**Background**

We lease and service kitchen machines for sushi shops and caterers, and build our own equipment. Our customers fill inari by hand: fried tofu pouches, sticky with syrup, packed with warm sushi rice. They want a floor-standing machine that one person can run, laying empty pouches on it while it opens, fills and delivers them. We plan 60 machines a year.

**Goals**

- At least 2,300 filled pieces an hour, one rice portion to each.
- Portions adjustable from 20 to 35 g.
- Pouches 50 to 65 mm across the mouth, up to 55 mm deep once filled.
- At least 8 kg of rice on board.
- Pouches laid at a height between 700 and 950 mm.
- The rice container, everything the rice passes through and the surface the pouches lie on come off for daily washing without tools.

**Constraints**

- With its guards shut, at most 700 mm wide, 1,400 mm deep and 1,450 mm high. It must roll from place to place.
- At most 340 kg.
- Single-phase 100 V supply and 250 W running load. The kitchens have no compressed air.
- Warm, wet, salty and starchy surroundings. Only food-safe, rust-resistant materials may touch food.
- Opening a guard or the rice lid stops all moving parts. A jam at the surface where the operator's hands work must not injure them.
- Build cost below 2.4 million yen a machine.
- Our workshop does sheet metal and machining. There is no money for moulds, dies or casting patterns, and edges on pieces too large for our small tumbler are broken by hand.

**Design reasoning**

## 1.4 seconds for each pouch

The target leaves 1.57 s a piece. I run the machine at 260°/s, 43.3 cycles a minute: 2,600 pieces an hour, 1.38 s each. At 35 g that is 91 kg of rice an hour. The load cases are a table starting with 1.4 kg of filled pieces, the ram packing rice, a jam, and a full hopper.

| Choice | Option | Outcome |
|---|---|---|
| Pouch carrier | 15-seat disc, 516 mm across | Chosen: fits 700 mm, one piece to wash |
| | Chain of 15 carriers, 103 mm apart | 1,550 mm of chain, with its joints in the syrup |
| Seats | 18, with the same 32 mm dividers | 55 mm clear; 65 needed |
| Tool drive | Eight electric axes | Eight drives to buy and keep in step; the ram alone peaks at 690 mm/s |
| | One camshaft | Chosen: one 90 W motor, timing cut in steel |
| Portioning | Weigh each one | Sticky rice must fill, settle and tip within the cycle |
| | Rollers and cutters, by volume | Chosen |

Cost decides the tool drive. Stacking hopper, filling head and camshaft above each other keeps the machine narrow.

## Stepping the table without trapping a hand

Fifteen seats leave 72 mm between dividers. Lugs at the rim leave a 45 mm gap, so a 50 mm pouch stops against them while the filler enters between.

A four-slot Geneva wheel turns 90°, and 20:75 gears make that 24°. The step takes 90/260 = 0.35 s; the wheel is locked for the other 270°. Table and load have about 0.14 kg m² and peak at 30 rad/s², so they need about 4 N m. A torque limiter lets go at 10 N m, or 10/0.258 = 39 N at the rim, and a sensor then stops the machine.

## Opening and filling a limp pouch

At one seat two needles blow the pouch open with air at 0.5 bar. At the next, combed claws hook its lips. A 37.5 mm wide beak enters shut for 25 mm of its 45 mm stroke, then opens. The ram pushes the rice through, and the beak draws back 31.5 mm around it. A shoe backs the pouch meanwhile.

Two seats on, a pusher slides the piece 70 mm inward, past the dividers' tips.

## Springs close, cams open

Each cam works a lever through a needle roller. Springs drive the closing strokes of ram, beak, cutters, upper claw and needles, so a jam there meets only spring force and the tool's weight. The lower claw, shoe and pusher are driven forward by their cams and rely on the guards.

The ram spring has 6.3 N/mm and is stretched 42 to 71 mm. Through arms of 85 and 480 mm that gives 47 to 79 N at the ram. The ram moves 160 mm in 95°, at most 152 mm per radian, so 63 N at mid-stroke is 9.6 N m on the camshaft.

The same lever loads its pivot with 443 × (1 + 85/110) = 785 N. A 20 mm shaft spanning 380 mm would bend 0.55 mm under that alone, so a middle cheek supports both shafts beside the ram.

| Axis | Needs | Has |
|---|---|---|
| Camshaft | 10 N m driving, 15 holding back (estimates, to be tested) | 14 N m rated, 20 peak, with brake |
| Table | 4 N m | Limiter 10 N m, gearbox 30 N m |
| Ram | Packing force, to be tested | 47–79 N |
| Beak | To be tested | About 40 N |
| Cutters | To be tested | About 100 N a side |
| Upper claw, needles | To be tested | About 32 N plus own weight |
| Lower claw, shoe, pusher | To be tested | Cam forward, spring back |
| Upper rollers | To be tested | 5.9 N m |
| Lower rollers | To be tested | 3 N m, 3.3 peak |
| Conveyor | Belt friction 90 N × 0.3 × 23.5 mm = 0.6 N m, plus the loosener | 20 N m |

Posts slide in plastic bushes and the table column runs in two 6205 bearings. The cutters and the pusher ride on bought profile rails.

## Getting rice down in a quarter second

A belt carries the rice to a turning spiral that loosens it. At 25 mm/s and 205 mm width, a 10 mm layer at 0.5 g/cm³ only just supplies the 25 g/s needed; the depth it really carries is to be tested.

Two pairs of rollers feed a channel 38.4 mm wide, about 25 mm deep and 53 mm long under the feed: 50 cm³, or 40 g at 0.8 g/cm³. The cutters stand fully open for 66°, 0.25 s. In that time the lower rollers' rims travel 33 mm at full speed. Filling the depth leaves 8 mm for what they lose in starting and stopping, to be tested. Roller speed sets the portion.

## Wet above the tray, dry below

| Pieces | Material | Process and what it asks |
|---|---|---|
| Frame | Stainless 304 tube, 40 × 40 × 2 | Sawn, drilled, welded; rivet nuts for screws |
| Panels, doors | 304, 1.5 mm | Laser and bend; edges ground by hand |
| Tray, bulkhead | 304, 3 and 15 mm | Laser; bulkhead bearing seats bored in one set-up |
| Wet shafts, posts | 304 | Turned, ground |
| Camshaft, lever shaft | Steel C45 | Turned, ground |
| Cheeks, levers, index plates | S235, zinc plated | Laser; bearing seats bored, threads in a jig |
| Base, back wall, gear plate | Aluminium 6061-T6, anodised | Laser, drilled; gear plate's bearing seats bored |
| Cams, Geneva wheel | 16MnCr5 | Laser blank, milled, case-hardened |
| Table, hopper, roller cover | HDPE | Routed from plate |
| Upper rollers, cutters, mouth | Acetal | Turned or milled |

At 60 a year no piece repays a mould. Plated mild steel stays below the deck or inside the head and rear box. Warm HDPE grows, so the roller cover and liner hang by slots.

Motors, gearbox, torque limiter, chains, rails, castors and controls are bought, all but one interface board.

## Cables and air

Controls sit on the back wall inside a closed rear box. Cables pass forward through four grommets; one loops to the right door's sensors. A small pump, reservoir and valve supply the needles through 6 mm tube and two 3 mm branches. Nothing runs into the table. Stop button, door switches and lid switch share a safety relay that drops the motors and sets the brake.

## Building it and washing it

The frame comes first. Camshaft and levers are built outward from the middle cheek and lifted in as a box. Deck, tray, indexer, posts, bulkhead, roller drives and stations follow, then controls, hopper, doors and panels.

For washing, the lid's front is raised and the lid drawn about 20 mm forward, out from under its two keepers. Two clips free the hopper, which slides 12 mm off its couplings and lifts away. A strap lifts off the roller cover; cover, guides, rollers, cutters and liner then pull forward. Table and mouth are on thumb screws.

## Check against the brief

| Target | Verdict |
|---|---|
| 2,300 an hour | Not shown: timing gives 2,600, but the lid stops the machine at each refill. At 35 g, 2,300 pieces take nine fills, which leaves 46 s for each; refilling and pouch handling to be tested |
| 20–35 g | Capacity about 40 g; accuracy to be tested |
| Pouch 50–65 mm wide, 55 deep | Width met: 72 mm clear. Depth not shown: 62 mm from claw line to the open shoe's corner as the piece leaves, but only 55 mm from the lugs to the shut shoe, with none to spare for tolerances, so the shoe must stand further back |
| 8 kg of rice | Met: 9 kg; 8 kg at 0.5 g/cm³ takes 16 l, and above the belt's level the hopper has 206 × 573 × 161 mm, or 19 l, of which 3 l lie ahead of the belt, over the chute |
| Laying height | Met: 830 mm |
| Washing without tools | Met for rice container and rice path, but for the ram head. Table to be tested: its screws need no tool, but it must rise 5 mm off its spigot and slip out from under the fixed pusher, 3 mm above its dividers. Lifted level it catches by 2 mm; tilted 1° down toward the pusher, which is at least 160 mm beyond the spigot, it lies 160 × tan 1° = 2.8 mm lower there and passes. Ram head, lower claw and pusher are wiped in place; the ram head is the rear wall of the rice's channel, so that is a miss, and it must be made to come off its rod by hand |
| Size | Met: 586 wide (about 606 with castors swung out), 1,248 deep over the cord gland, 1,305 high over the lid's keepers. Rolls on four 120 kg castors, any three of which bear 360 kg |
| 340 kg | Met: 300 kg |
| 100 V, 250 W, no outside air | Designed to it, but not shown: the estimated 2.5 A over a cycle is the whole 250 W. Each drive's share is to be worked out, and running load to be measured |
| Food-safe materials | Met for the pieces we make: stainless, HDPE, acetal, polycarbonate windows and a PTFE coat on the flap. Belt and rod wipers are bought food-grade; the rubber shaft seals' grade is to be confirmed |
| Stops on opening | Doors: met in the circuit, trip gap and run-on to be measured. Lid: met in the circuit. Its rear, if free to be raised alone, would be up about 27 mm before the switch let go; two steel keepers hold it to 2 mm, less than the 5 mm that the lid's plug reaches into the hopper, so the front rises first. With the magnet 200 mm from the front and 450 from the rear, that trips at about 27 × 200/450 = 12 mm, to be measured |
| Jam at the hand-loading surface | Table: 39 N at the rim, 10/0.184 = 54 N at the dividers' tips; to be tested. Pusher and shoe, behind the exit, and needles, behind the entry: missed, as told below |
| 2.4 million yen | Not costed, which quotes and shop hours must settle before release; served by the single camshaft, plated steel and absence of moulds |

Weak spots remain. The opener's pad rises with the needles, so only weight and syrup hold the pouch down. The table steps every cycle, which rules out double portions. At 35 g, 9 kg of rice lasts six minutes. The exit is 38 mm high, and reach through it must be measured. It admits fingers, and cams drive pusher and shoe behind it, so safety in a jam is missed there: before release, both drives must be made to give way before a finger is hurt. The force that each tool needs for its work, the force at which it lets go and the yielding link between cam and tool are still to be worked out, and the forces measured. The model lacks these yielding drives. The pouches' entry, 18 mm high over the table, lets fingers in to the needles, which come down less than 90 mm behind it; ISO 13857 asks for 120 mm behind a slot of that height. That is a miss too: the entry must be made lower or deeper.

design.py (build123d, millimetres) builds the pieces and their assembly, and ends with product, the parts list, where each made piece names the folder of its shop programs. Its other words: bodies: what moves as one, the first standing still; joins: how the copies of a body hold; joints: a tree, each at 0 in the pose drawn; stops: copies that meet at the end of a range; couples: gears, screws, belts and cables; followers: pushed along until they touch; springs: their two ends; cables: drawn only; order: each copy with the way it comes from, and how far; show: about six seconds of the product at work; carries: the load of its use; yearly: how many are made in a year; spec: the ratings, loads, sizes and flows of such a product; drives: what moves each axis; tools: tool points with their payload. Part 1 of 7:

FILE: design.py
"""Inari sushi machine: a stepping table carries tofu pouches past an air opener, a rice filler and a transfer flap."""

import math

from build123d import *


# Frame and cabinet; the table's axis is x = y = 0
TUBE, TUBE_WALL, TUBE_CORNER = 40, 2, 4
SHEET = 1.5
EDGE_BREAK = 0.3  # ground at 45 degrees on the cut edges that a hand meets, where a piece is too large to tumble; the solids keep square edges
HALF_W, FRONT_Y, REAR_Y = 246, -86, 946
FRAME_Z, KICK_RAIL_Z, PANEL_Z, PANEL_TOP, PANEL_GAP, PANEL_RETURN = 210, 300, 207, 685.5, 4, 38
DECK_Z, DECK_T, TRAY_T = 674, 12, 3
DECK_TOP = DECK_Z + DECK_T
TRAY_TOP = DECK_TOP + TRAY_T
TRAY_HALF, TRAY_R, TRAY_Y, TRAY_BLEND, TRAY_CORNER, RIM_H = 293, 310, 37, 40, 9, 5
UPSTAND_H, WELD_GAP, SEAL_W, SEAL_T, SEAL_SQUEEZE = 8, 0.3, 8, 3, 1
LEG_X, FRONT_LEG_Y, REAR_LEG_Y = HALF_W - TUBE / 2, FRONT_Y + TUBE / 2, REAR_Y - TUBE / 2
BASE_Z, BASE_T, BASE_YS = FRAME_Z + TUBE, 8, (200, 900)
BASE_TOP = BASE_Z + BASE_T
PANEL_SCREW_ZS = (262, 442, 622)
ARCH_FOOT, ARCH_TOP, ARCH_Z = 157, 104, 292
PULL_X, PULL_Z, PULL_W, PULL_H = 160, 355, 90, 19
GUARD_X, GUARD_LIP = 150, 32
CASTOR_X, CASTOR_YS, CASTOR_H, CASTOR_TRAIL, WHEEL_D = 216, (40, 860), 128, 36, 100
CASTOR_TURNS = (-65, -35, -90, -90)
CASTOR_HEX, CASTOR_STEM, FOOT_D = 8, 25, 45
ROOF_Z, VENT_ZS, LEVER_WINDOW, EAVES, PLUG_HOLE = 1000, (330, 560), (-14, 50, 545, 722), 12, 22
DECK_WINDOWS = ((122, 220, -25, 230), (-220, -65, -25, 35))  # under the tray
HEAD_WINDOWS = ((75, 175, 470, 700), (-110, -50, 520, 700))  # in the deck, between bulkhead and back wall

# Turntable
SEATS, TABLE_R, TABLE_Z, TABLE_T, DIVIDER_H = 15, 258, 830, 10, 7
SLOT_R, SLOT_L, SLOT_W, SLOT_CORNER = 243, 34, 13, 4.5
LUG_R, LUG_HALF, DIVIDER_HALF, DIVIDER_TIP = 249, 30, 16, 184
HUB_TOP = TABLE_Z - TABLE_T
SPIGOT_D, SPIGOT_H, DRIVE_PINS = 40, 5, ((45, 8), (-45, 6))  # place and diameter of each pin
TABLE_SCREW_R, HUB_FLANGE_T, INSERT_D, INSERT_L = 65, 10, 8, 7
COLUMN_D, COLUMN_TOP, COLUMN_SPIGOT, COLUMN_PCD = 84, 738, 58, 74
COLUMN_GROOVES, GROOVE_W = (9, 18), 2
HUB_SEAT_Z, COLUMN_END, HUB_BORE, COLUMN_SEAL_D, COLUMN_TRACK, COLUMN_PILOT, COLUMN_FLOAT = 745, 808, 20, 40, 24, 10, 1.5

# Indexer: a four-slot Geneva wheel and 20:75 gears step the table one seat in a quarter turn
MODULE, BACKLASH, GEAR_FACE, TABLE_TEETH, INDEX_TEETH = 2, 0.2, 12, 75, 20
INDEX_Y = MODULE * (TABLE_TEETH + INDEX_TEETH) / 2
GENEVA_SLOTS, GENEVA_C, GENEVA_ROLLER, GENEVA_SLOT_W, GENEVA_T, GENEVA_BORE, LOCK_R = 4, 90, 13, 13.6, 10, 20, 51
GENEVA_CRANK = GENEVA_C * math.sin(math.pi / GENEVA_SLOTS)
WHEEL_SEAT_D = GENEVA_BORE + 0.03
INDEX_Z, INDEX_T, GEARBOX, DRIVER_BORE = 565, 15, 80, 15
DRIVER_Z, WHEEL_Z, TABLE_GEAR_Z, TABLE_GEAR_FACE, TABLE_GEAR_BORE = 586, 598, 610, 20, 47
LIMITER_BORE, LIMITER_HUB, LIMITER_ZS, LIMITER_PCD, LIMITER_RING = 30, 45, (-22, 47), 58, 74
INDEX_XS, INDEX_YS, INDEX_PILOT = (-180, 95), (65, 170), 13
INDEX_HOLES = ((-150, 118), (65, 118))  # for holding on the mill

# Camshaft and levers
CAM_Y, CAM_Z, CAMSHAFT_D, CAM_T, CAM_OFFSET, CAM_PLAY = 550, 480, 25, 10, 7, 0.04
CAM_HOLES, GENEVA_HOLES = ((0, -28), (0, 28)), ((0, -26), (0, 26))  # for holding on the mill
PIVOT_Y, PIVOT_Z, PIVOT_D, LEVER_SHAFT_D = 625, 370, 20, 19.96
LEVER_T, ROLLER_ARM, TAIL_ARM, LINK_ARM, FOLLOWER_D = 10, 110, 85, 226, 22
LEVER_BUSH_D, LEVER_BUSH_L, LEVER_BUSH_FLANGE, END_PLAY = 24, 25, 3, 0.2
CHEEK_X, CHEEK_T, UNIT_BOLTS, PIVOT_PILOT, PIVOT_WASHER_T, BARRING_D = 190, 15, 99, 16, 4, 17
MIDDLE_X, MIDDLE_T, LEVER_SPACER_D, CAM_SPACER_D, FORK_ROLLER_D, FORK_ROLLER_W = -13, 8, 28, 34, 19, 9.8
MIDDLE_HOLES = ((515, 600), (585, 400), (545, 274))  # for holding on the mill
SPRING_BAR_Y, SPRING_BAR_D, SPRING_D = 830, 18, 28
SPRINGS = {  # coils, free length, and the tools whose levers it pulls
    "Ram spring": (30, 166, ("ram",)), "Cutter spring": (30, 150, ("cutter",)), "Mouth spring": (32, 157, ("mouth",)), "Transfer spring": (36, 167, ("transfer",)),
    "Tool spring": (38, 176, ("upper claw", "opener")), "Return spring": (40, 185, ("press", "lower claw"))}
SPRING_WIRE = dict.fromkeys(SPRINGS, 3.5) | {"Ram spring": 4}
CHAIN_PITCH, CHAIN_ROLLER, CHAIN_TEETH, SPROCKET_L, SPROCKET_NOSE = 9.525, 6.35, 20, 30, 4
CHAIN_PLATE_H, MOTOR_SHIFT, TENSION_SHIFT, CHAIN_SHOE_D, CHAIN_SHOE_W, TENSION_BAR_T = 8.2, 4, 30, 50, 14, 10
MAIN_MOTOR_Y, MOTOR_PLATE_X, MOTOR_PLATE_T, MOTOR_CLAMP_T = CAM_Y + 26 * CHAIN_PITCH, 90, 12, 4
MAIN_CHAIN_X, INDEX_CHAIN_X = 116, -162
KEY_W, KEY_H, KEY_DEPTH, KEY_RISE = 8, 7, 4, 3.3
CYCLE_AT_REST = 340  # the cycle's angle as drawn; the table steps from 0 to 90
TOOLS = ("press", "transfer", "upper claw", "cutter", "ram", "mouth", "lower claw", "opener")
LEVER_X = dict(zip(TOOLS, (-140, -105, -70, -35, 0, 35, 70, 160)))
TIMING = {  # each move: the cycle's angles where it begins and ends, and the share of the stroke that it ends at
    "opener": ((95, 140, 1), (195, 255, 0)),
    # the claws hook the pouch's lips, and the upper one holds its lip up until the shut beak is inside
    "upper claw": ((90, 120, 1), (124, 146, 0.5), (166, 192, 0)), "lower claw": ((92, 122, 1), (184, 220, 0)),
    # the beak draws out of the pouch while the ram holds the rice, and waits short of its closing ramp until the ram's head is behind the blade
    "mouth": ((140, 200, 1), (216, 250, 0.3), (280, 320, 0)),
    # the cutters stay shut until the ram is home
    "cutter": ((92, 138, 1), (340, 386, 0)), "ram": ((140, 235, 1), (240, 340, 0)),
    "press": ((100, 155, 1), (280, 338, 0)), "transfer": ((115, 200, 1), (300, 380, 0))}

# Posts and rock shafts
POST_D, POST_BUSH_D, ROCK_D, ROCK_BORE, POST_Y, CUTTER_POST_Y = 20, 23, 21.96, 22, 285, 466
HOUSING_UP, HOUSING_DOWN, HOUSING_THREAD, HOUSING_THREAD_END, POST_BUSH_FLANGE = 54, 66, 35, -26, 1.5
D_END, D_FLAT, ARM_T = 16, 6.5, 8  # the flatted end that each knob clamps an arm on
D_RELIEF = 2.2  # the radius at each end of the flat in a milled hole
FORK_L, FORK_THREAD, FORK_SPARE = 40, 22, 7
PRESS_POST = (-220, 270)
CRANK_T, BALL_W, BALL_SPACER, EYE_L = 15, 9, 4, 30
BALL_OFFSET = BALL_SPACER + BALL_W / 2
CRANK_L = LEVER_X["press"] + LEVER_T / 2 + BALL_OFFSET - PRESS_POST[0]
TRANSFER_POST = (LEVER_X["transfer"] + LEVER_T / 2 + BALL_OFFSET - CRANK_L, 700)
PRESS_SWING = 6.5

# Head
WALL_Y, WALL_T, WALL_TOP, TOP_T = 420, 15, 1043, 6
WALL_BACK, HEAD_TOP = WALL_Y + WALL_T, WALL_TOP + TOP_T
BACK_Y, BACK_T = 725, 10
WINDOW_XS, WINDOW_ZS = (-218, -125), (961, 993)
DOOR_STOP_X, DOOR_STOP_Z, DOOR_SWITCH_X, DOOR_SWITCH_Z, NECK_SENSOR_X, NECK_SENSOR_Z = 174, 1034, 219, 1033, 121, 1025
SENSOR_PLATE_T, SPARE_HOLES = 2, ((-151, 951), (-148, 1036), (130, 931))  # tapped for optional fittings, and shut by screws
MAGNET_T, MAGNET_HOLES = 5, 14
AIR_PORT, GROMMET = (183, 1004), (211, 1007)

# Rice feed
UPPER_X, UPPER_Z, LOWER_X, LOWER_Z = 57, 943, 29, 882
UPPER_TEETH, LOWER_TEETH, PINION_TEETH, LOWER_PINION_SLANT = 57, 29, 30, 30
ROLLER_D, ROLLER_CORE, ROLLER_HALF, ROLLER_FLANGE, ROLLER_FLUTES, ROLLER_FLUTE = 112, 68, 26.3, 6, 20, 6
ROLLER_SHAFT_D, UPPER_SHAFT_D, SHAFT_SLOT, SHAFT_SLOT_W = 22, 21.96, 50, 2
LOWER_FLUTES, FLUTE_MODULE, PINION_BORE, GEAR_BORES = 18, 1, 15.02, (15, 10)
LOWER_SHAFT_D, LOWER_SQUARE, LOWER_NOSE, SQUARE_PLAY, SHAFT_FLOAT, BEAM_D, WINDOW_GRIP = 11.95, 9, 8, 0.1, 0.3, 5, 0.1
COVER_Y, COVER_T, LINER_T = 345, 12, 10
COVER_HALF, NECK_HALF, COVER_Z, SHOULDER_Z, NECK_Z, NECK_TOP = 114, 88, 868.7, 1005, 1035, 1075
STANDOFF_X, STANDOFF_Z = 104, 989
STANDOFF_D, STANDOFF_PILOT, STANDOFF_NECK = 14, 10, 7
PEG_PLAY, WARM_PLAY = 0.2, 1  # of a plastic plate on its steel pegs, and its room to grow when the rice warms it
GUIDE_PIN_X, GUIDE_PIN_ZS = 74, (1018, 1058)
GEAR_PLATE_Y, GEAR_PLATE_T, PILLAR_PILOT, PILOT_L = 485, 12, 10, 4.5
PILLARS = ((-132, 1010), (-127, 906), (132, 1010), (127, 830))
MOTOR_BOLTS, MOTOR_OFFSET = 66.5, 13  # 80 mm gearhead flange

# Cutter, mouth and ram
CUTTER_Z, CUTTER_T, CUTTER_OPEN, CUTTER_X, CUTTER_PIN_XS, CUTTER_PIN_D, CUTTER_PLATE_T = 863, 10, 20, 62, (-7, 7), 8, 6
CUTTER_EDGE, CUTTER_LAND = 0.1 - CUTTER_X, 1
CUTTER_RAIL_Z, CUTTER_ROLLER_Z, CUTTER_SLIDE_T, CUTTER_FLAT, WIPER_D, WIPER_T = 797, 765, 5, 5, 18, 5
BED_X, BED_W, BED_Z = 60, 60, 838
MOUTH_Y, MOUTH_W, CHANNEL_W, CHANNEL_Z, MOUTH_TOP = 305, 58, 38.4, 838, 862.6
RAM_Z, RAM_T, ROD_D, BUSH_D, MOUTH_ROD_Z, MOUTH_LUG, IDLE_ROD_L = 850, 10, 12, 14, 820, 22, 130
BLADE_PIVOT, BLADE_ROD_D, BLADE_CRANK, BLADE_L, BLADE_W, BLADE_SLOPE, BLADE_SWING = (310, 869), 5, 16, 58, 37.5, 30, 24
BEAK_Y, BEAK_RISE, BEAK_DWELL, BEAK_CLOSING, RAM_LEAD = 261, 3.5, 25, 12, 2
PIVOT_PLAY, WINDOW_PLAY, WINDOW_SPARE = 0.1, 0.15, 1

# Transfer: the arm slides along the second seat after the filler, and is drawn at mid stroke
TABLE_STEP = 360 / SEATS
TRANSFER_SEAT, TRANSFER_STROKE, HANGER_R = 2 * TABLE_STEP, 70, 226
TRANSFER_Z, TRANSFER_T, TRANSFER_W = 964, 20, 28
TRANSFER_X, HANGER_Y = -HANGER_R * math.sin(math.radians(TRANSFER_SEAT)), HANGER_R * math.cos(math.radians(TRANSFER_SEAT))
TRANSFER_END, TRANSFER_SLOT_YS, DRIVE_ARM_L = 597, (505, 561), 170
SHELF_AT, SHELF_T, SHELF_POSTS, CARRIAGE_PLATE_T = (-178, 560), 10, ((-35, -26), (45, -26), (-10, 55)), 8
TRANSFER_ACROSS = TRANSFER_STROKE * math.sin(math.radians(TRANSFER_SEAT))
DRIVE_ARM_SLANT = math.degrees(math.asin((TRANSFER_X - TRANSFER_POST[0]) / DRIVE_ARM_L))
TRANSFER_SWING = 2 * math.degrees(math.asin(TRANSFER_ACROSS / 2 / DRIVE_ARM_L / math.cos(math.radians(DRIVE_ARM_SLANT))))
EJECTOR_Z, EJECTOR_H, EJECTOR_HALF, RISER_H, EJECTOR_PLATE_T = 898, 18, 26, 22, 6
PUSHER_R, PUSHER_Z, PUSHER_H, PUSHER_W = 218, 840, 36, 44

# Profile rails: length, width, height and hole pitch of the rail; its screws, counterbores and their depth;
# height, width, length and ground clearance of the carriage; the pitches and depth of its holes
RAILS = {"Cutter": (220, 12, 8, 25, 3, 6, 4.5, 13, 27, 45.4, 3, (20, 20), 3.5), "Transfer": (150, 15, 15, 60, 4, 7.5, 5.3, 28, 34, 61.4, 4.3, (26, 26), 5)}

# Stroke of each tool at its lever (minus: forward or down), and the lever's arm there
STROKE = {"press": CRANK_L * math.radians(PRESS_SWING), "transfer": CRANK_L * math.radians(TRANSFER_SWING),
          "upper claw": -32, "cutter": -30, "ram": -160, "mouth": -45, "lower claw": 20, "opener": -34}
ARM = {"press": LINK_ARM, "transfer": LINK_ARM, "cutter": PIVOT_Y - CUTTER_POST_Y, "ram": RAM_Z - PIVOT_Z, "mouth": MOUTH_ROD_Z - PIVOT_Z,
       "upper claw": PIVOT_Y - POST_Y, "lower claw": PIVOT_Y - POST_Y, "opener": PIVOT_Y - POST_Y}

# Stations
OPENER_R, OPENER_Z, NEEDLE_X, NEEDLE_Z, NEEDLE_L = 228, 913, 17, -48, 52
OPENER_PAD_T = 9  # it comes down inside the table's lugs
CLAW_Z, CLAW_FOOT, CLAW_POST_TOP, CLAW_PLATE_T, CLAW_BAR_H, CLAW_PAD_H, FLAT = 914, -50, 904, 10, 18, 46, 8
LOWER_ARM_Z, FINGER_H, CLAW_BACK_FLAT = 772, 30, 7
COMB_Y, COMB_T, HOOK_L, HOOK_PITCH = 244.5, 1, 2, 6
GUIDE_POSTS, GUIDE_ARM_Z, GUIDE_ARM_T = ((205, 312), (146, 340)), 921, 4
AMBER_H, COLLAR_H = 14, 15
PRESS_BAR_Z, PRESS_BAR_T, PRESS_BAR_W, PRESS_BAR_Y, HOLDER_Z = 882, 8, 16, -21, 940
SHOE_X, SHOE_Y, SHOE_L, SHOE_H = 214, -84, 74, 43  # from the press's post; shut, the shoe stands square behind the pouch that is being filled

# Hopper and its drive box
HOPPER_Y, HOPPER_END, HOPPER_Z, HOPPER_TOP, HOPPER_IN, HOPPER_T, LID_T = 300, 950, 1070, 1290, 103, 15, 10
HOPPER_OUT = HOPPER_IN + HOPPER_T
HOPPER_FRONT_T, HOPPER_BACK_T, HOPPER_BACK_Y = 20, 12, 893
CHUTE_Z, CHUTE_SLANT, CHUTE_L, CHUTE_T, CHUTE_PLATE_T, GROOVE_Z = 1150, 31, 86, 12, 2, 1170
FUNNEL_YS, HOPPER_TIES, HOPPER_DOWEL, CLIP_YS, CLIP_T = (355, 406), ((540, 1094), (820, 1094), (930, 1240)), 5, (580, 660), 3
DRUM_YS, DRUM_Z, DRUM_D, BELT_T, AXLE_D = (430, 905), 1100, 44, 1.5, 12
LOOSENER_Y, LOOSENER_Z = 400, 1187
SPIRAL_R, SPIRAL_PITCH, SPIRAL_TURNS, SPIRAL_WIRE = 42, 60, 3, 5
COUPLING_X, COUPLING_L, COUPLING_D, COUPLING_PIN, HOPPER_PIN_D = -131.5, 23, 22, 6, 4
DOG_W, DOG_DEPTH, DOG_SOCKET, STAY_PEG, PAN_YS, PAN_T, PAN_H = 4.2, 8.5, 12.5, 10, (421, 935), 1, 14
SMALL_PITCH, SMALL_ROLLER, DRUM_TEETH, LOOSENER_TEETH, HOPPER_CHAIN_X, STUB_COLLAR_D = 8, 5, 30, 10, -165, 15
BOX_XS, BOX_T, BOX_YS, BOX_Z, BOX_TOP, BOX_CORNER, FACE_ZS = (-244, -144), 8, (320, 730), 1054, 1212, 20, (1077, 1189)
BUTTONS = ((-217, 1150), (-176, 1150), (-178, 1101))
TOUCH_PANEL, STAYS, TIES = (635, 1165), ((492, 1106), (680, 1100)), ((372, 1196), (712, 1100))
LID_SWITCH, LEVEL_SENSOR, LEVEL_POCKET, LEVEL_WALL, LID_PLUG = (500, 1190), (480, 1140), 16, 3.5, 5
KEEPER_T, KEEPER_LIP, LID_LIFT = 3, 20, 2  # the lid's rear can rise by less than its plug's depth

# Doors: u runs from the hinge along the side wall, v across the machine
HINGE_X, HINGE_Y, KNUCKLE_D, HINGE_L, LEAF_W, LEAF_HOLE, HINGE_PITCH = 245.5, 415.5, 9, 297, 26, 15, 88
DOOR_Z, DOOR_TOP, DOOR_BEND, GAP_ZS, STRIP_ZS = 700, 1047, 15, (805, 848), (894, 921)
LEFT_OPEN, RIGHT_OPEN, DOOR_SWING, LEFT_GAP_U, RIGHT_GAP_ALONG = 84, 89, 112, 266, 16
DOOR_V, DOOR_U0, NOTCH_U, NOTCH_V, LIP_H = -3.75, 4, 75, 150, 12
LEFT_WALL = ((DOOR_U0, DOOR_V), (312, DOOR_V), (358, 42), (358, 160), (297, 221, SHEET), (270, 221))
LEFT_SKIRT = ((DOOR_U0, DOOR_V), (280, DOOR_V, 6), (280, 222))
RIGHT_WALL = ((DOOR_U0, DOOR_V), (230, DOOR_V), (284, 50), (284, 259, SHEET), (265, 259))
RIGHT_SKIRT_V = 236
DOOR_SLOT_Z, DOOR_SLOT_L, DOOR_SLOT_W, DOOR_SLOT_PITCH, DOOR_VENT_D = 977, 90, 11, 23, 20
HANDLE_Z, HANDLE_L, CATCH_U, CATCH_Z, EDGE_SWITCH_Z = 986, 92, 276, 988, 905
EXIT_Z, EXIT_U, EXIT_ALONG = 868, 295, 15  # the way out for the filled pieces, under the left door's front

# Controls on the back wall: x, z, width, height, depth
CONTROLS = {"Breaker": (200, 925, 50, 80, 60), "Noise filter": (135, 925, 50, 80, 40), "Contactor": (72, 925, 45, 70, 70),
            "Safety relay": (15, 925, 45, 100, 100), "Controller": (-85, 925, 130, 90, 75), "Terminal strip": (-200, 925, 50, 100, 35),
            "Speed controller": (198, 775, 68, 120, 90), "Power supply": (72, 775, 170, 102, 41), "Motor driver": (-42, 775, 40, 100, 70)}
DRIVER_PITCH, CONTROL_EAR = 48, 6
BOARD_AT, BOARD_W, BOARD_H, BOARD_T, BOARD_HOLES, BOARD_SPACER = (-202, 775), 70, 100, 1.6, (60, 90), 8
BOARD_TERMINAL_Y, CHANNEL_XS = 38, (-20, 0, 20)
AIR_UNITS = {"Air pump": (-150, 880, 60, 90, 75), "Air reservoir": (-50, 880, 56, 56, 85), "Air valve": (30, 880, 20, 70, 50)}  # x, y on the deck
WALL_WAYS, WAY_Z, WAY_D = (-222, -108, 70, 150), 855, 28  # cable ways through the back wall
DECK_WAY, TOP_WAY, TOP_WAY_D, GASKET_T, CORD_WAY = (-100, 775), (-212, 640), 30, 7, (150, 740)

# Metric threads and ball bearings
PITCH = {3: 0.5, 4: 0.7, 5: 0.8, 6: 1, 8: 1.25, 10: 1.5, 12: 1.75, 14: 2, 16: 2}
CLEAR = {3: 3.4, 4: 4.5, 5: 5.5, 6: 6.6, 8: 9, 10: 11, 14: 16}
CAP_HEAD = {3: 5.5, 4: 7, 5: 8.5, 6: 10, 8: 13, 10: 16}
RIVET_NUT = {5: (7, TUBE_WALL + 6.7, 5.5), 6: (9, TUBE_WALL + 8.2, 6.5)}  # hole, length as set, length of thread
RUNNING, SLIP, GRIP = 0.06, 0.03, 0.02  # play in a bush, play in a hub, and a press fit's interference
LEAD = 0.5  # the lead-in chamfer of seats and shaft ends
BEARING = {608: (8, 22, 7), 6000: (10, 26, 8), 6201: (12, 32, 10), 6202: (15, 35, 11), 6205: (25, 52, 15), 6806: (30, 42, 7)}
JOURNAL = {size: bore + (0.005 if bore < 10 else 0.01) for size, (bore, _, _) in BEARING.items()}  # k5
SEAT = {size: (outside, width) for size, (_, outside, width) in BEARING.items()}  # H7: each bearing is pressed on its shaft, and slides into its seat

X, Y, Z = Vector(1, 0, 0), Vector(0, 1, 0), Vector(0, 0, 1)
SIDES, ADD, CUT, HERE = (-1, 1), Mode.ADD, Mode.SUBTRACT, Location()


# Features. Each adds to, or cuts from, the part that is being built.
def at(origin, z=Z, x=None):
    return Location(Plane(origin, x_dir=x or (Y if abs(Vector(z).X) > 0.9 else X), z_dir=z))


def about(place):
    """Within this, features are sized in the machine's frame, and the piece keeps its own origin at place."""
    return Locations(place.inverse())


def polar(r, degrees):
    return r * math.cos(math.radians(degrees)), r * math.sin(math.radians(degrees))


def outline(*corners):
    """A sketch through corners (x, y) or (x, y, radius)."""
    points, runs, edges = [Vector(c[0], c[1]) for c in corners], [], []
    for k, (c, p) in enumerate(zip(corners, points)):
        if len(c) == 2 or not c[2]:
            runs.append([p])
            continue
        a, b = (points[k - 1] - p).normalized(), (points[(k + 1) % len(points)] - p).normalized()
        half = math.acos(a.dot(b)) / 2
        runs.append([p + a * (c[2] / math.tan(half)), p + (a + b).normalized() * (c[2] / math.sin(half) - c[2]), p + b * (c[2] / math.tan(half))])
    for run, after in zip(runs, runs[1:] + runs[:1]):
        if len(run) == 3:
            edges.append(Edge.make_three_point_arc(*run))
        if (after[0] - run[-1]).length > 1e-6:
            edges.append(Edge.make_line(run[-1], after[0]))
    return Face(Wire(edges))


def oblong(x0, x1, y0, y1, radius=0):
    return outline((x0, y0, radius), (x1, y0, radius), (x1, y1, radius), (x0, y1, radius))


def disc(d, centre=(0, 0)):
    return Pos(*centre) * Face(Wire.make_circle(d / 2))


def link(p, r, q, s):
    """The sketch round two circles, of radius r at p and s at q: a lever's arm or a slot."""
    p, q = Vector(*p), Vector(*q)
    along = (q - p).normalized()
    sine = (r - s) / (q - p).length
    left, right = (along * sine + Z.cross(along) * (side * math.sqrt(1 - sine ** 2)) for side in (1, -1))
    return Face(Wire([Edge.make_line(p + left * r, q + left * s), Edge.make_three_point_arc(q + left * s, q + along * s, q + right * s),
                      Edge.make_line(q + right * s, p + right * r), Edge.make_three_point_arc(p + right * r, p - along * r, p + left * r)]))


def mirrored(*half):
    """The sketch whose right half runs through these corners."""
    return outline(*half, *((-c[0], *c[1:]) for c in reversed(half)))


def strip_side(path, offset, radius, t=0):
    """The corners that lie offset to the left of path; each has its own radius, if any, and t more on the outside of a bend."""
    points = [Vector(p[0], p[1]) for p in path]
    ways, corners = [(b - a).normalized() for a, b in zip(points, points[1:])], []
    for k, p in enumerate(points):
        a, b = ways[max(k - 1, 0)], ways[min(k, len(ways) - 1)]
        q = p + Z.cross(a + b) * (offset / (1 + a.dot(b)))
        inside = path[k][2] if len(path[k]) > 2 else radius
        corners.append((q.X, q.Y, 0 if k in (0, len(ways)) else inside + abs(t) * (a.cross(b).Z * t < 0)))
    return corners


def strip(path, t=SHEET, radius=SHEET, shift=0):
    """The section of bent sheet, t thick, along path (x, y) or (x, y, inside radius), or shifted to its left."""
    return outline(*strip_side(path, shift + t / 2, radius, t), *reversed(strip_side(path, shift - t / 2, radius, -t)))


def spur(module, teeth):
    """The sketch of an involute gear, 20 degrees, with a tooth on +x."""
    pitch, pressure = module * teeth / 2, math.radians(20)
    base, tip, root = pitch * math.cos(pressure), pitch + module, pitch - 1.25 * module
    def half_tooth(r):
        roll = math.acos(min(base / r, 1))
        return math.degrees((math.pi * module - 2 * BACKLASH) / (4 * pitch) + math.tan(pressure) - pressure - math.tan(roll) + roll)
    foot, edges = max(base, root), []
    for k in range(teeth):
        def on(r, side, k=k):
            return Vector(*polar(r, k * 360 / teeth + side * half_tooth(r)))
        for side in SIDES:
            edges.append(Edge.make_three_point_arc(on(foot, side), on((foot + tip) / 2, side), on(tip, side)))
            if foot > root:
                edges.append(Edge.make_line(on(root, side), on(foot, side)))
        edges.append(Edge.make_three_point_arc(on(tip, -1), on(tip, 0), on(tip, 1)))
        edges.append(Edge.make_line(on(root, 1), on(root, -1, k + 1)))
    return Face(Wire.combine(edges)[0])


def slab(axis, sketch, start, end, mode=ADD):
    """Extrudes a sketch along "x" (drawn in y, z), "y" (in x, z) or "z" (in x, y)."""
    plane, way = {"x": (Plane.YZ, X), "y": (Plane.XZ, Y), "z": (Plane.XY, Z)}[axis]
    add(Solid.extrude(Pos(way * start) * (plane * sketch), way * (end - start)), mode=mode)


def block(x0, x1, y0, y1, z0, z1, mode=ADD):
    slab("z", oblong(x0, x1, y0, y1), z0, z1, mode)


def drill(axis, d, centres, start, end, mode=CUT):
    """Plain holes along an axis; with ADD, round bosses."""
    plane, way = {"x": (Plane.YZ, X), "y": (Plane.XZ, Y), "z": (Plane.XY, Z)}[axis]
    add([Solid.extrude(Pos(way * start) * (plane * disc(d, c)), way * (end - start)) for c in centres], mode=mode)


def round_bar(d, z0, z1, mode=ADD):
    drill("z", d, [(0, 0)], z0, z1, mode)


def revolved(*profile):
    """The solid about z through (diameter, z) or (diameter, z, chamfer)."""
    points, corners = [Vector(c[0] / 2, c[1]) for c in profile], []
    for k, (c, p) in enumerate(zip(profile, points)):
        near = (points[k - 1], points[(k + 1) % len(points)])
        corners += [p + (q - p).normalized() * c[2] for q in near] if len(c) > 2 else [p]
    return Solid.revolve(Plane.XZ * outline(*((p.X, p.Y) for p in corners)), 360, Axis.Z)


def turned(*profile, mode=ADD):
    add(revolved(*profile), mode=mode)


def ring(outside, bore, z0, z1, edge=0):
    lead = (edge,) if edge else ()
    turned((bore, z0), (outside, z0, *lead), (outside, z1, *lead), (bore, z1))


def blind_thread(d, z, depth):
    """A tapped hole that goes down from z, with the drill's run-out and point."""
    core, floor = round(d - PITCH[d], 1), z - depth - 2 * PITCH[d]
    return revolved((0, z), (d, z), (d, z - depth), (core, z - depth), (core, floor), (0, floor - 0.3 * core))


def tap(d, depth, *places):
    add([place * blind_thread(d, 0, depth) for place in places], mode=CUT)


def seat(d, depth, through, length, *places):
    """A bore with a lead-in that goes down from each place to a shoulder; under it a smaller one, if any, to length."""
    below = [(through, -depth), (through, -length), (0, -length)] if through else [(0, -depth)]
    add([place * revolved((0, 0), (d + 2 * LEAD, 0), (d, -LEAD), (d, -depth), *below) for place in places], mode=CUT)


def round_corners(part, radius, *spots):
    fillet([part.edges().sort_by(lambda edge: (edge.center() - Vector(spot)).length)[0] for spot in spots], radius)


def hexagon(across_flats, z0, z1, mode=ADD):
    slab("z", outline(*(polar(across_flats / math.sqrt(3), 60 * k) for k in range(6))), z0, z1, mode)


def cross_hole(d, z, across):
    drill("x", d, [(0, z)], -across, across)


def keyway(bore, width, rise, z0, z1):
    """In a hub, toward +x."""
    block(0, bore / 2 + rise, -width / 2, width / 2, z0, z1, CUT)


def key_seat(d, width, depth, z0, z1):
    """In a shaft, on its +x side."""
    slab("x", link((0, z0 + width / 2), width / 2, (0, z1 - width / 2), width / 2), d / 2 - depth, d, CUT)


def d_hole(centre, z0, z1):
    with BuildSketch(mode=Mode.PRIVATE) as hole:
        Circle(D_END / 2 + 0.1)
        with Locations((0, -D_FLAT - 0.1)):
            Rectangle(D_END, D_END, align=(Align.CENTER, Align.MAX), mode=CUT)
    slab("z", Pos(*centre) * hole.face(), z0, z1, CUT)


def close_d_hole(centre, z0, z1, turn):
    """Milled to a slip fit, so that an arm which comes off for washing goes back in the same place; the flat runs out past the shaft's corners."""
    corner, y = math.sqrt((D_END / 2) ** 2 - D_FLAT ** 2), D_RELIEF - D_FLAT - SLIP / 2
    with BuildSketch(mode=Mode.PRIVATE) as hole:
        Circle((D_END + SLIP) / 2)
        with Locations((0, y)):
            Rectangle(2 * D_END, D_END, align=(Align.CENTER, Align.MAX), mode=CUT)
            SlotCenterToCenter(2 * corner, 2 * D_RELIEF)
    slab("z", Pos(*centre) * Rot(0, 0, turn) * hole.face(), z0, z1, CUT)


class Fasteners:
    """Like fasteners that go in together; each is numbered as it is listed."""
    listed = []

    def __init__(self, name, places, length, body, make, bought):
        first = sum(len(f.places) for f in Fasteners.listed if f.name == name)
        self.name, self.places, self.length, self.body, self.make = name, places, length, body, make
        self.entry = {"bought": bought, "finish": "stainless steel"}
        self.copies, self.joins = [f"{name}-{first + k + 1}" for k in range(len(places))], []
        Fasteners.listed.append(self)

    def cut(self, tool, place):
        add([place.inverse() * p * tool for p in self.places], mode=CUT)


class Screws(Fasteners):
    """Screws driven along way, whose heads bear at seats and clamp grip; both=True repeats them on the other side of x = 0.
    Screws, studs and nuts in metal that turns or shakes are set with thread locker."""
    STANDARD = {"Cap screw": "ISO4762", "Button screw": "ISO7380", "Countersunk screw": "ISO10642", "Bolt": "ISO4017", "Set screw": "ISO4026",
                "Thumb screw": "stainless knurled thumb screw with collar, DIN 464,"}

    def __init__(self, kind, d, length, grip, way, seats, frame=HERE, body="frame", both=False):
        places = [frame * at(p, -way) for p in seats]
        places += [frame * at((-p[0], p[1], p[2]), Vector(way.X, -way.Y, -way.Z)) for p in seats if both]
        super().__init__(f"{kind} M{d}x{length}", places, length, body, lambda: make_screw(kind, d, length), f"{self.STANDARD[kind]} M{d}x{length}")
        if kind == "Thumb screw":
            self.make = lambda: make_thumb_screw(d, length)
            self.entry |= {"grams": round(0.1 * d ** 3 + 0.006 * d * d * length), "threads": [{"male": True, "d": d, "pitch": PITCH[d], "from": (0, 0, 0), "to": (0, 0, -length)}]}
        self.kind, self.d, self.grip = kind, d, grip

    def clear(self, place=HERE, sunk=0):
        """Cuts their clearance holes in the piece that stands at place; sunk: the depth of a counterbore."""
        hole, head = CLEAR[self.d], 2.24 * self.d
        top = ([(0, 0), (head, 0), (hole, (hole - head) / 2)] if self.kind == "Countersunk screw" else
               [(0, sunk), (2 * self.d, sunk), (2 * self.d, 0), (hole, 0)] if sunk else [(0, 0), (hole, 0)])
        self.cut(revolved(*top, (hole, -self.grip), (0, -self.grip)), place)

    def tap(self, place=HERE, through=0):
        """Cuts their threads in the piece that stands at place: blind, or through a wall of that thickness."""
        self.cut(revolved((0, -self.grip), (self.d, -self.grip), (self.d, -self.grip - through), (0, -self.grip - through)) if through else
                 blind_thread(self.d, -self.grip, self.length - self.grip + 1.5 * PITCH[self.d]), place)

    def threads(self, place):
        """Their tapped holes in the bought unit that stands at place."""
        holes = [[(place.inverse() * p * Pos(0, 0, -z)).position for z in (self.grip, self.length + 1.5 * PITCH[self.d])] for p in self.places]
        return [{"male": False, "d": self.d, "pitch": PITCH[self.d], "from": tuple(a), "to": tuple(b)} for a, b in holes]


class RivetNuts(Fasteners):
    """Flush blind rivet nuts under screws, one in each of the tubes named."""

    def __init__(self, screws, tubes):
        d, (hole, length, threaded) = screws.d, RIVET_NUT[screws.d]
        super().__init__(f"Rivet nut M{d}", [place * Pos(0, 0, -screws.grip) for place in screws.places], length, "frame", lambda: make_rivet_nut(d),
                         f"stainless blind rivet nut M{d}, reduced head, sheet 0.5-3")
        self.entry |= {"grams": round(0.0105 * d ** 3, 1), "threads": [{"male": False, "d": d, "pitch": PITCH[d], "from": (0, 0, threaded - length), "to": (0, 0, -length)}]}
        self.hole, self.joins = hole, [[nut, tube, "crimp"] for nut, tube in zip(self.copies, tubes)]

    def drill(self, place):
        self.cut(revolved((0, 0), (self.hole + 2 * LEAD, 0), (self.hole, -LEAD), (self.hole, -TUBE_WALL), (0, -TUBE_WALL)), place)


class Pins(Fasteners):
    """Dowel pins or slotted spring pins that stand on places, pressed into the copies named."""

    def __init__(self, d, length, places, into, body="frame", sprung=False):
        kind, standard = ("Spring pin", "slotted spring pin ISO 8752") if sprung else ("Pin", "ISO2338")
        super().__init__(f"{kind} {d}x{length}", places, length, body, lambda: make_pin(d, length, sprung), f"{standard} {d}x{length}")
        self.entry |= {"material": "spring steel", "grams": round(0.0037 * d * d * length, 1)} if sprung else {}
        self.d, self.joins = d, [[copy, other, "press"] for copy in self.copies for other in into]

    def drill(self, place=HERE):
        """Cuts their holes right through the piece that stands at place."""
        self.cut(revolved((0, -3), (self.d, -3), (self.d, self.length + 3), (0, self.length + 3)), place)

    def sink(self, depth, place=HERE):
        """Cuts their blind holes in the plastic piece that stands at place."""
        d = self.d - 0.1
        self.cut(revolved((0, -1 - 0.3 * d), (d, -1), (d, depth), (0, depth)), place)


def cross_pin(d, length, place, z, into, body):
    return Pins(d, length, [place * at((-length / 2, 0, z), X)], into, body, sprung=True)


def rail_holes(name):
    length, _, _, pitch, *_ = RAILS[name]
    count = (length - 10) // pitch + 1
    return [(k - (count - 1) / 2) * pitch for k in range(count)]


def rail_screws(name, length, place, xs):
    _, _, height, _, d, _, sunk, *_ = RAILS[name]
    return Screws("Cap screw", d, length, height - sunk, -Z, [(x, 0, height - sunk) for x in xs], place)


def carriage_holes(name):
    along, across = RAILS[name][11]
    return [(s * along / 2, t * across / 2) for s in SIDES for t in SIDES]


def carriage_screws(name, length, plate_t, place, body):
    return Screws("Countersunk screw", RAILS[name][4], length, plate_t, -Z, [(*spot, RAILS[name][7] + plate_t) for spot in carriage_holes(name)], place, body)


def fasteners(name):
    sets = [f for f in Fasteners.listed if f.name == name]
    piece = sets[0].make()
    return [place * piece for f in sets for place in f.places]


def worked(tool, cycle):
    """How far the tool is through its stroke, 0 to 1, at that angle of the cycle; each move is harmonic."""
    first, share = TIMING[tool][0][0], 0
    angle = (cycle - first) % 360 + first
    for start, end, goal in TIMING[tool]:
        share += (goal - share) * (1 - math.cos(math.pi * min(max((angle - start) / (end - start), 0), 1))) / 2
    return share


def lever_offset(tool, cycle=CYCLE_AT_REST):
    return STROKE[tool] * (worked(tool, cycle) - 0.5)


def lever_angle(tool, cycle=CYCLE_AT_REST):
    """From mid stroke, positive away from the cam."""
    return math.degrees(math.atan(lever_offset(tool, cycle) / ARM[tool]))


def cam_point(tool, cycle):
    """Where the cam touches its roller at that angle, in the cam's own frame."""
    def roller(angle):
        y, z = polar(ROLLER_ARM, 90 - lever_angle(tool, angle))
        return Vector(PIVOT_Y + y - CAM_Y, PIVOT_Z + z - CAM_Z).rotate(Axis.Z, CYCLE_AT_REST - angle)
    return roller(cycle) - Z.cross((roller(cycle + 0.01) - roller(cycle - 0.01)).normalized()) * (FOLLOWER_D / 2)


def chain_pins(pitch, teeth, far_teeth, span, first):
    """The pins of a chain from a sprocket at the origin, which has a gap at the angle first, to one at x = span; and the angle of a gap in that one."""
    r, far_r = (pitch / 2 / math.sin(math.pi / n) for n in (teeth, far_teeth))
    lean = math.degrees(math.asin((r - far_r) / span))
    run = span * math.cos(math.radians(lean))
    near_wrap, far_wrap = teeth * (0.5 + lean / 180), far_teeth * (0.5 - lean / 180)
    step = 2 * run / (round(2 * run / pitch + near_wrap + far_wrap) - near_wrap - far_wrap)
    straight, start, pins = run / step, (90 - lean - first) * teeth / 360 % 1, []
    for k in range(round(2 * straight + near_wrap + far_wrap)):
        s = k + start
        if s < straight:
            pins.append(Vector(*polar(r, 90 - lean)) + Vector(*polar(s * step, -lean)))
        elif s < straight + far_wrap:
            gap = 90 - lean - (s - straight) * 360 / far_teeth
            pins.append(Vector(span, 0) + Vector(*polar(far_r, gap)))
        elif s < 2 * straight + far_wrap:
            pins.append(Vector(span, 0) + Vector(*polar(far_r, lean - 90)) - Vector(*polar((s - straight - far_wrap) * step, lean)))
        else:
            pins.append(Vector(*polar(r, lean - 90 - (s - 2 * straight - far_wrap) * 360 / teeth)))
    return pins, gap


def meshed(angle, teeth, mate_teeth, line):
    """The angle of a tooth of the mate, which lies in the direction line from a gear with a tooth at angle."""
    return line + 180 + 180 / mate_teeth - (angle - line) * teeth / mate_teeth


def along_x(x, y, z, turn=0):
    return at((x, y, z), X, Y) * Rot(0, 0, turn)


def facing(x, y, z, turn=0):
    """A frame whose z points at the operator."""
    return at((x, y, z), -Y, X) * Rot(0, 0, turn)


# Places. Frame and cabinet
FLIP = Rot(180, 0, 0)
FRONT_LEGS = [Pos(s * LEG_X, FRONT_LEG_Y, FRAME_Z) * Rot(0, 0, 90 - 90 * s) for s in SIDES]
REAR_LEGS = [Pos(s * LEG_X, REAR_LEG_Y, FRAME_Z) * Rot(0, 0, 90 - 90 * s) for s in SIDES]
LONG_RAILS = [Pos(s * LEG_X, FRONT_Y + TUBE, FRAME_Z + TUBE / 2) for s in SIDES]
CROSS_RAILS = [Pos(0, y, z + TUBE / 2) for y, z in ((FRONT_LEG_Y, DECK_Z - TUBE), (REAR_LEG_Y, DECK_Z - TUBE), (FRONT_LEG_Y, KICK_RAIL_Z), (REAR_LEG_Y, FRAME_Z))]
CASTOR_SPOTS = [Pos(s * CASTOR_X, y, 0) for y in CASTOR_YS for s in SIDES]
CASTORS = [spot * Pos(0, 0, CASTOR_H) * Rot(0, 0, turn) for spot, turn in zip(CASTOR_SPOTS, CASTOR_TURNS)]
CASTOR_AXLE = Pos(CASTOR_TRAIL, 0, WHEEL_D / 2 - CASTOR_H)
BASE, DECK, TRAY = Pos(0, 0, BASE_Z), Pos(0, 0, DECK_Z), Pos(0, 0, DECK_TOP)
FRONT_PANEL, REAR_PANEL = Pos(0, FRONT_Y - PANEL_GAP, PANEL_Z), Pos(0, REAR_Y + PANEL_GAP, PANEL_Z)
SIDE_PANELS = [Pos(s * (HALF_W + SHEET / 2), 0, PANEL_Z) for s in SIDES]
HEAD_COVERS = [Pos(s * (HALF_W + SHEET / 2), WALL_Y, DECK_TOP) for s in SIDES]
ROOF = Pos(0, BACK_Y + BACK_T, ROOF_Z)
BASE_SCREWS = Screws("Cap screw", 6, 20, BASE_T, -Z, [(LEG_X, y, BASE_TOP) for y in (230, 550, 870)], both=True)
DECK_SCREWS = Screws("Countersunk screw", 6, 25, DECK_T, -Z, [(x, y, DECK_TOP) for x in (-170, 0, 170) for y in (FRONT_LEG_Y, REAR_LEG_Y)])
GUARD = Pos(0, FRONT_Y + TUBE, KICK_RAIL_Z + TUBE)
GUARD_FRONT_SCREWS = Screws("Button screw", 5, 12, SHEET, -Y, [(GUARD_X, FRONT_Y + TUBE + SHEET, KICK_RAIL_Z + TUBE / 2)], both=True)
GUARD_REAR_SCREWS = Screws("Button screw", 4, 10, SHEET, Y, [(GUARD_X, BASE_YS[0] - SHEET, BASE_Z + BASE_T / 2)], both=True)
FRONT_SCREWS = Screws("Button screw", 5, 12, 2 * SHEET, -X, [(HALF_W + 2 * SHEET, FRONT_LEG_Y, z) for z in PANEL_SCREW_ZS], both=True)
REAR_SCREWS = Screws("Button screw", 5, 12, 2 * SHEET, -X, [(HALF_W + 2 * SHEET, REAR_LEG_Y, z) for z in (*PANEL_SCREW_ZS, 730, 960)], both=True)
SIDE_SCREWS = Screws("Button screw", 5, 10, SHEET, -X, [(HALF_W + SHEET, y, DECK_Z + DECK_T / 2) for y in (150, 600)], both=True)
BASE_NUTS, DECK_NUTS = RivetNuts(BASE_SCREWS, ["Long rail-2"] * 3 + ["Long rail-1"] * 3), RivetNuts(DECK_SCREWS, ["Deck rail-1", "Deck rail-2"] * 3)
FRONT_NUTS, REAR_NUTS = RivetNuts(FRONT_SCREWS, ["Front leg-2"] * 3 + ["Front leg-1"] * 3), RivetNuts(REAR_SCREWS, ["Rear leg-2"] * 5 + ["Rear leg-1"] * 5)
GUARD_NUTS = RivetNuts(GUARD_FRONT_SCREWS, ["Kick rail-1"] * 2)
HOLE_PLUGS = [*(at((s * (HALF_W + SHEET), CAM_Y, CAM_Z), X * s) for s in SIDES), at((-HALF_W - SHEET, BACK_Y + BACK_T + 30, CONTROLS["Breaker"][1]), -X)]
SWITCH_HANDLE = at((HALF_W + SHEET, *tuple(HOLE_PLUGS[2].position)[1:]), X)

# Head
BULKHEAD, BACK_WALL, HEAD_LID = Pos(0, WALL_Y, DECK_TOP), Pos(0, BACK_Y, DECK_TOP), Pos(0, WALL_Y, WALL_TOP)
WALL_MID, BACK_MID, BACK_FACE = WALL_Y + WALL_T / 2, BACK_Y + BACK_T / 2, BACK_Y + BACK_T
BULKHEAD_SCREWS = Screws("Cap screw", 8, 25, DECK_T, Z, [(x, WALL_MID, DECK_Z) for x in (100, 175)], both=True)
BACK_SCREWS = Screws("Cap screw", 6, 25, DECK_T, Z, [(x, BACK_MID, DECK_Z) for x in (60, 225)], both=True)
LID_SCREWS = Screws("Button screw", 5, 16, TOP_T, -Z, [(x, y, HEAD_TOP) for x in (-130, 196) for y in (WALL_MID, BACK_MID)])
COVER_SCREWS = Screws("Button screw", 4, 10, SHEET, -X, [(HALF_W + SHEET, y, z) for y in (WALL_MID, BACK_MID) for z in (720, 935)], both=True)
ROOF_SCREWS = Screws("Button screw", 4, 8, SHEET, -Y, [(x, BACK_FACE + SHEET, ROOF_Z + 14) for x in (60, 190)], both=True)
SEAL_STRIPS = [at((0, WALL_Y, TRAY_TOP + UPSTAND_H), -Y, X), at((0, BACK_FACE, WALL_TOP), -Z, -X)]  # over the tray's upstand, and under the head's eaves
DOOR_STOP_T = WALL_Y - HINGE_Y + DOOR_U0
DOOR_STOPS = [Pos(s * DOOR_STOP_X, WALL_Y, DOOR_STOP_Z) for s in SIDES]
DOOR_STOP_SCREWS = Screws("Cap screw", 4, 10, 4, Y, [(DOOR_STOP_X + dx, WALL_Y - 4, DOOR_STOP_Z) for dx in (-12, 12)], both=True)
DOOR_SWITCHES = [Pos(s * DOOR_SWITCH_X, WALL_Y, DOOR_SWITCH_Z) for s in SIDES]
DOOR_SWITCH_SCREWS = Screws("Button screw", 3, 8, 3, -Y, [(DOOR_SWITCH_X + dx, WALL_BACK + 3, DOOR_SWITCH_Z) for dx in (-12, 12)], both=True)
SENSOR_PLATES = [Pos(s * NECK_SENSOR_X, WALL_Y - SENSOR_PLATE_T / 2, NECK_SENSOR_Z) * Rot(0, 0, 90 - 90 * s) for s in SIDES]
NECK_SENSORS = [Pos(s * NECK_SENSOR_X, WALL_Y - SENSOR_PLATE_T, NECK_SENSOR_Z) for s in SIDES]
NECK_SENSOR_SCREWS = Screws("Button screw", 3, 16, 10 + SENSOR_PLATE_T, Y, [(NECK_SENSOR_X + dx, WALL_Y - SENSOR_PLATE_T - 10, NECK_SENSOR_Z) for dx in (-7, 7)], both=True)
SENSOR_PLATE_SCREWS = Screws("Button screw", 4, 10, SENSOR_PLATE_T, Y, [(NECK_SENSOR_X + 14, WALL_Y - SENSOR_PLATE_T, NECK_SENSOR_Z + 9)], both=True)
BLANKING_SCREWS = Screws("Button screw", 6, 12, 0, Y, [(x, WALL_Y, z) for x, z in SPARE_HOLES])

# Camshaft and levers
CAMSHAFT, PIVOT = along_x(0, CAM_Y, CAM_Z), along_x(0, PIVOT_Y, PIVOT_Z)
SPRING_Z = PIVOT_Z - TAIL_ARM
CHEEK_OUT = CHEEK_X + CHEEK_T
CHEEKS = [Pos(s * (CHEEK_X + CHEEK_T / 2), CAM_Y, BASE_TOP) for s in SIDES]
UNITS = [at((s * CHEEK_OUT, CAM_Y, CAM_Z), X * s, Z) for s in SIDES]
TIMING_SENSOR = (CAM_Y - 48, CAM_Z)
CAMS = {tool: CAMSHAFT * Pos(0, 0, LEVER_X[tool] + CAM_OFFSET) for tool in TOOLS}
LEVERS = {tool: PIVOT * Pos(0, 0, LEVER_X[tool]) * Rot(0, 0, -lever_angle(tool)) for tool in TOOLS}
CAM_SPACER_L = LEVER_X["mouth"] - LEVER_X["ram"] - CAM_T
BUSH_START = {tool: LEVER_X[tool] - LEVER_T / 2 - LEVER_BUSH_FLANGE for tool in TOOLS}
LEVER_SPACER_L = LEVER_X["mouth"] - LEVER_X["ram"] - LEVER_BUSH_L - END_PLAY

DISC_X, DISC_T = LEVER_X["opener"] + CAM_OFFSET + CAM_T, 6  # the sensor's range of 4 reaches the disc, but not the cam behind its notch
CHEEK_FOOT_SCREWS = Screws("Cap screw", 8, 25, BASE_T, Z, [(CHEEK_X + CHEEK_T / 2, y, BASE_Z) for y in (500, 790)], both=True)
CHEEK_HEAD_SCREWS = Screws("Cap screw", 8, 25, DECK_T, -Z, [(CHEEK_X + CHEEK_T / 2, y, DECK_TOP) for y in (510, 630)], both=True)
UNIT_SCREWS = Screws("Bolt", 14, 30, 14, -X, [(CHEEK_OUT + 14, CAM_Y, CAM_Z + s * UNIT_BOLTS / 2) for s in SIDES], both=True)
PIVOT_SCREWS = Screws("Cap screw", 10, 20, PIVOT_WASHER_T + 1, -X, [(CHEEK_OUT + PIVOT_WASHER_T, PIVOT_Y, PIVOT_Z)], both=True)
MIDDLE_CHEEK, BEARING_SLEEVE = Pos(MIDDLE_X, CAM_Y, BASE_TOP), CAMS["cutter"] * Pos(0, 0, CAM_T)
MIDDLE_FOOT_SCREWS = Screws("Cap screw", 5, 20, BASE_T, Z, [(MIDDLE_X, y, BASE_Z) for y in (505, 585)])
MIDDLE_HEAD_SCREWS = Screws("Cap screw", 5, 25, DECK_T, -Z, [(MIDDLE_X, y, DECK_TOP) for y in (505, 530)])
# With the drive stopped, the touch panel lifts the brake, and an 8 mm key in this screw bars the machine over through the side panel's plug
CAMSHAFT_HALF = CHEEK_OUT + 35
BARRING_SCREW = Screws("Cap screw", 10, 20, 0, -X, [(CAMSHAFT_HALF - 11, CAM_Y, CAM_Z)], body="camshaft")
SPRING_BAR_SCREWS = Screws("Cap screw", 8, 30, CHEEK_T, -X, [(CHEEK_OUT, SPRING_BAR_Y, SPRING_Z)], both=True)
MAIN_MOTOR = along_x(MOTOR_PLATE_X, MAIN_MOTOR_Y, CAM_Z)
MOTOR_CLAMP = Pos(MOTOR_PLATE_X + MOTOR_PLATE_T / 2, MAIN_MOTOR_Y, DECK_TOP)
MOTOR_PLATE_SCREWS = Screws("Cap screw", 6, 25, MOTOR_CLAMP_T + DECK_T, -Z, [(0, y, MOTOR_CLAMP_T) for y in (-40, 0, 40)], MOTOR_CLAMP)
MAIN_MOTOR_SCREWS = Screws("Cap screw", 8, 80, 68, Z, [(s * 36.8, 18 + t * 36.8, -68) for s in SIDES for t in SIDES], MAIN_MOTOR)
MAIN_PINS, MAIN_GAP = chain_pins(CHAIN_PITCH, CHAIN_TEETH, CHAIN_TEETH, MAIN_MOTOR_Y - CAM_Y, 0)
MAIN_OUTPUT = MAIN_MOTOR * Rot(0, 0, MAIN_GAP)
GEARBOX_Z = INDEX_Z - GEARBOX / 2
INDEX_LINE = math.degrees(math.atan2(GEARBOX_Z - CAM_Z, INDEX_Y - CAM_Y))
INDEX_PINS, INDEX_GAP = chain_pins(CHAIN_PITCH, CHAIN_TEETH, CHAIN_TEETH, math.hypot(GEARBOX_Z - CAM_Z, INDEX_Y - CAM_Y), -INDEX_LINE)
CAM_SPROCKETS = [along_x(INDEX_CHAIN_X, CAM_Y, CAM_Z) * FLIP, along_x(MAIN_CHAIN_X, CAM_Y, CAM_Z)]
DRIVE_SPROCKETS = [along_x(MAIN_CHAIN_X, MAIN_MOTOR_Y, CAM_Z, MAIN_GAP) * FLIP, along_x(INDEX_CHAIN_X, INDEX_Y, GEARBOX_Z, INDEX_LINE + INDEX_GAP)]
CHAIN_SHOE = (along_x(INDEX_CHAIN_X - CHAIN_SHOE_W / 2, (CAM_Y + INDEX_Y) / 2, (CAM_Z + GEARBOX_Z) / 2)  # on the middle of the slack run
              * Pos(*polar(CHAIN_PITCH / 2 / math.sin(math.pi / CHAIN_TEETH) + (CHAIN_PLATE_H + CHAIN_SHOE_D) / 2 + 0.1, INDEX_LINE - 90)))
CHAIN_SHOE_SCREW = Screws("Cap screw", 8, 40, 2 + TENSION_BAR_T + CHAIN_SHOE_W, Z, [(0, 0, -2 - TENSION_BAR_T)], CHAIN_SHOE)
TENSION_BAR_SCREWS = Screws("Countersunk screw", 6, 25, DECK_T, -Z, [(CHAIN_SHOE.position.X - TENSION_BAR_T / 2, CHAIN_SHOE.position.Y + s * 12, DECK_TOP) for s in SIDES])
WASHER_T, POST_SLEEVE_D = 1.6, 9
SPRING_POSTS = {tool: LEVERS[tool] * Pos(0, -TAIL_ARM, LEVER_T / 2) for tool in TOOLS}  # a screw, a wide washer and a ball spacer
SPRING_SCREWS = {tool: Screws("Cap screw", 6, 16, BALL_SPACER + WASHER_T, -Z, [(0, 0, BALL_SPACER + WASHER_T)], post, f"{tool} lever") for tool, post in SPRING_POSTS.items()}
CAM_COLLAR = CAMSHAFT * Pos(0, 0, DISC_X + DISC_T)
CAM_SET_SCREWS = [Screws("Set screw", 6, 10, 0, -Y, [(0, CAMSHAFT_D / 2 + 10, z)], place, "camshaft") for place, z in zip((*CAM_SPROCKETS, CAM_COLLAR), (15, 15, 5))]
UNIT_SET_SCREWS = [Screws("Set screw", 6, 6, 0, -Y, [(0, CAMSHAFT_D / 2 + 6, 31.5)], unit, "camshaft") for unit in UNITS]
DRIVE_SET_SCREWS = [Screws("Set screw", 6, 10, 0, -Y, [(0, 17.5, 8)], place, body) for place, body in zip(DRIVE_SPROCKETS, ("main motor", "gearbox input"))]

# Indexer and table
INDEX_PLATE, INDEX_HEAD = Pos(0, 0, INDEX_Z), Pos(0, INDEX_Y, DECK_Z - INDEX_T)
INDEX_SPOTS = [(x, y) for x in INDEX_XS for y in INDEX_YS]
INDEX_TOP = INDEX_Z + INDEX_T
COLUMN_Z, COLUMN_BEARING_Z = INDEX_Z + 3, 700
COLUMN, TABLE = Pos(0, 0, TRAY_TOP), Pos(0, 0, HUB_TOP)
GEARBOX_AT = Pos(-GENEVA_C, INDEX_Y, INDEX_Z)
DRIVER = Pos(-GENEVA_C, INDEX_Y, DRIVER_Z) * Rot(0, 0, CYCLE_AT_REST - 360 - 180 / GENEVA_SLOTS)
INDEX_SHAFT = Pos(0, INDEX_Y, INDEX_Z + 4)
TABLE_GEAR = Pos(0, 0, TABLE_GEAR_Z) * Rot(0, 0, meshed(0, INDEX_TEETH, TABLE_TEETH, -90) % (360 / TABLE_TEETH))
INDEX_SCREWS = Screws("Cap screw", 8, 120, DECK_Z - INDEX_Z, Z, [(*p, INDEX_Z) for p in INDEX_SPOTS])
GEARBOX_SCREWS = Screws("Countersunk screw", 6, 25, INDEX_T, -Z, [(s * 30, t * 30, INDEX_T) for s in SIDES for t in SIDES], GEARBOX_AT)
COLUMN_SCREWS = Screws("Cap screw", 5, 25, DECK_T + TRAY_T, Z, [(*polar(COLUMN_PCD / 2, a), DECK_Z) for a in (45, 135, 225, 315)])
DRIVER_SET_SCREW = Screws("Set screw", 6, 10, 0, -X, [(19.5, 0, 16)], DRIVER, "geneva driver")
HUB_SCREW = Screws("Cap screw", 8, 20, 2.5, -Z, [(0, 0, COLUMN_END + 2.5)], body="table")
LIMITER_PIN = cross_pin(6, LIMITER_HUB, TABLE_GEAR, -11, ["Torque limiter-1", "Column-1"], "table")
TABLE_GEAR_SCREWS = Screws("Countersunk screw", 5, 25, TABLE_GEAR_FACE, Z, [(*polar(LIMITER_PCD / 2, 45 + 90 * k), 0) for k in range(4)], TABLE_GEAR, "table")
TRIP_SENSOR = Rot(0, 0, 45) * Pos(LIMITER_RING / 2 + 1.5, 0, DECK_Z - INDEX_T)
TRIP_SENSOR_SCREWS = Screws("Button screw", 3, 16, 8, Z, [(x, 0, -8) for x in (12, 22)], TRIP_SENSOR)
TABLE_PINS = [Pins(d, 12, [Pos(x, 0, HUB_TOP - 8)], ["Hub-1"], "table") for x, d in DRIVE_PINS]
TABLE_SCREW_SPOTS = [polar(TABLE_SCREW_R, 30 + 120 * k) for k in range(3)]

# Posts, rock shafts and links
LIFTS = ("upper claw", "lower claw", "opener", "cutter")
POST_XY = {tool: (LEVER_X[tool], CUTTER_POST_Y if tool == "cutter" else POST_Y) for tool in LIFTS} | {"press": PRESS_POST, "transfer": TRANSFER_POST}
HOUSINGS = {tool: Pos(*xy, TRAY_TOP if xy[1] < WALL_Y else DECK_TOP) for tool, xy in POST_XY.items()}
FORKS = {tool: at((*POST_XY[tool], PIVOT_Z + lever_offset(tool)), Z, X) for tool in LIFTS}
FORKS |= {tool: at((LEVER_X[tool], PIVOT_Y + lever_offset(tool), PIVOT_Z + ARM[tool]), -Y, X) for tool in ("ram", "mouth")}
POSTS = {tool: fork * Pos(0, 0, FORK_L + FORK_SPARE) for tool, fork in FORKS.items()}  # at the shoulder over the thread
FORK_PINS = {tool: fork * at((10 * s, 0, 0), X * s, Z) for tool, fork in FORKS.items() for s in [-1 if tool == "ram" else 1]}  # under each head
CLIP_Z = 20.2
FORK_ROLLERS = [fork * at((-FORK_ROLLER_W / 2, 0, 0), X) for fork in FORKS.values()]
ROCKERS = ("press", "transfer")
CRANK_TURNS = {tool: Rot(0, 0, math.degrees(lever_offset(tool) / CRANK_L)) for tool in ROCKERS}
CRANKS = {tool: HOUSINGS[tool] * Pos(0, 0, -HOUSING_DOWN - POST_BUSH_FLANGE - 0.3 - CRANK_T) * CRANK_TURNS[tool] for tool in ROCKERS}
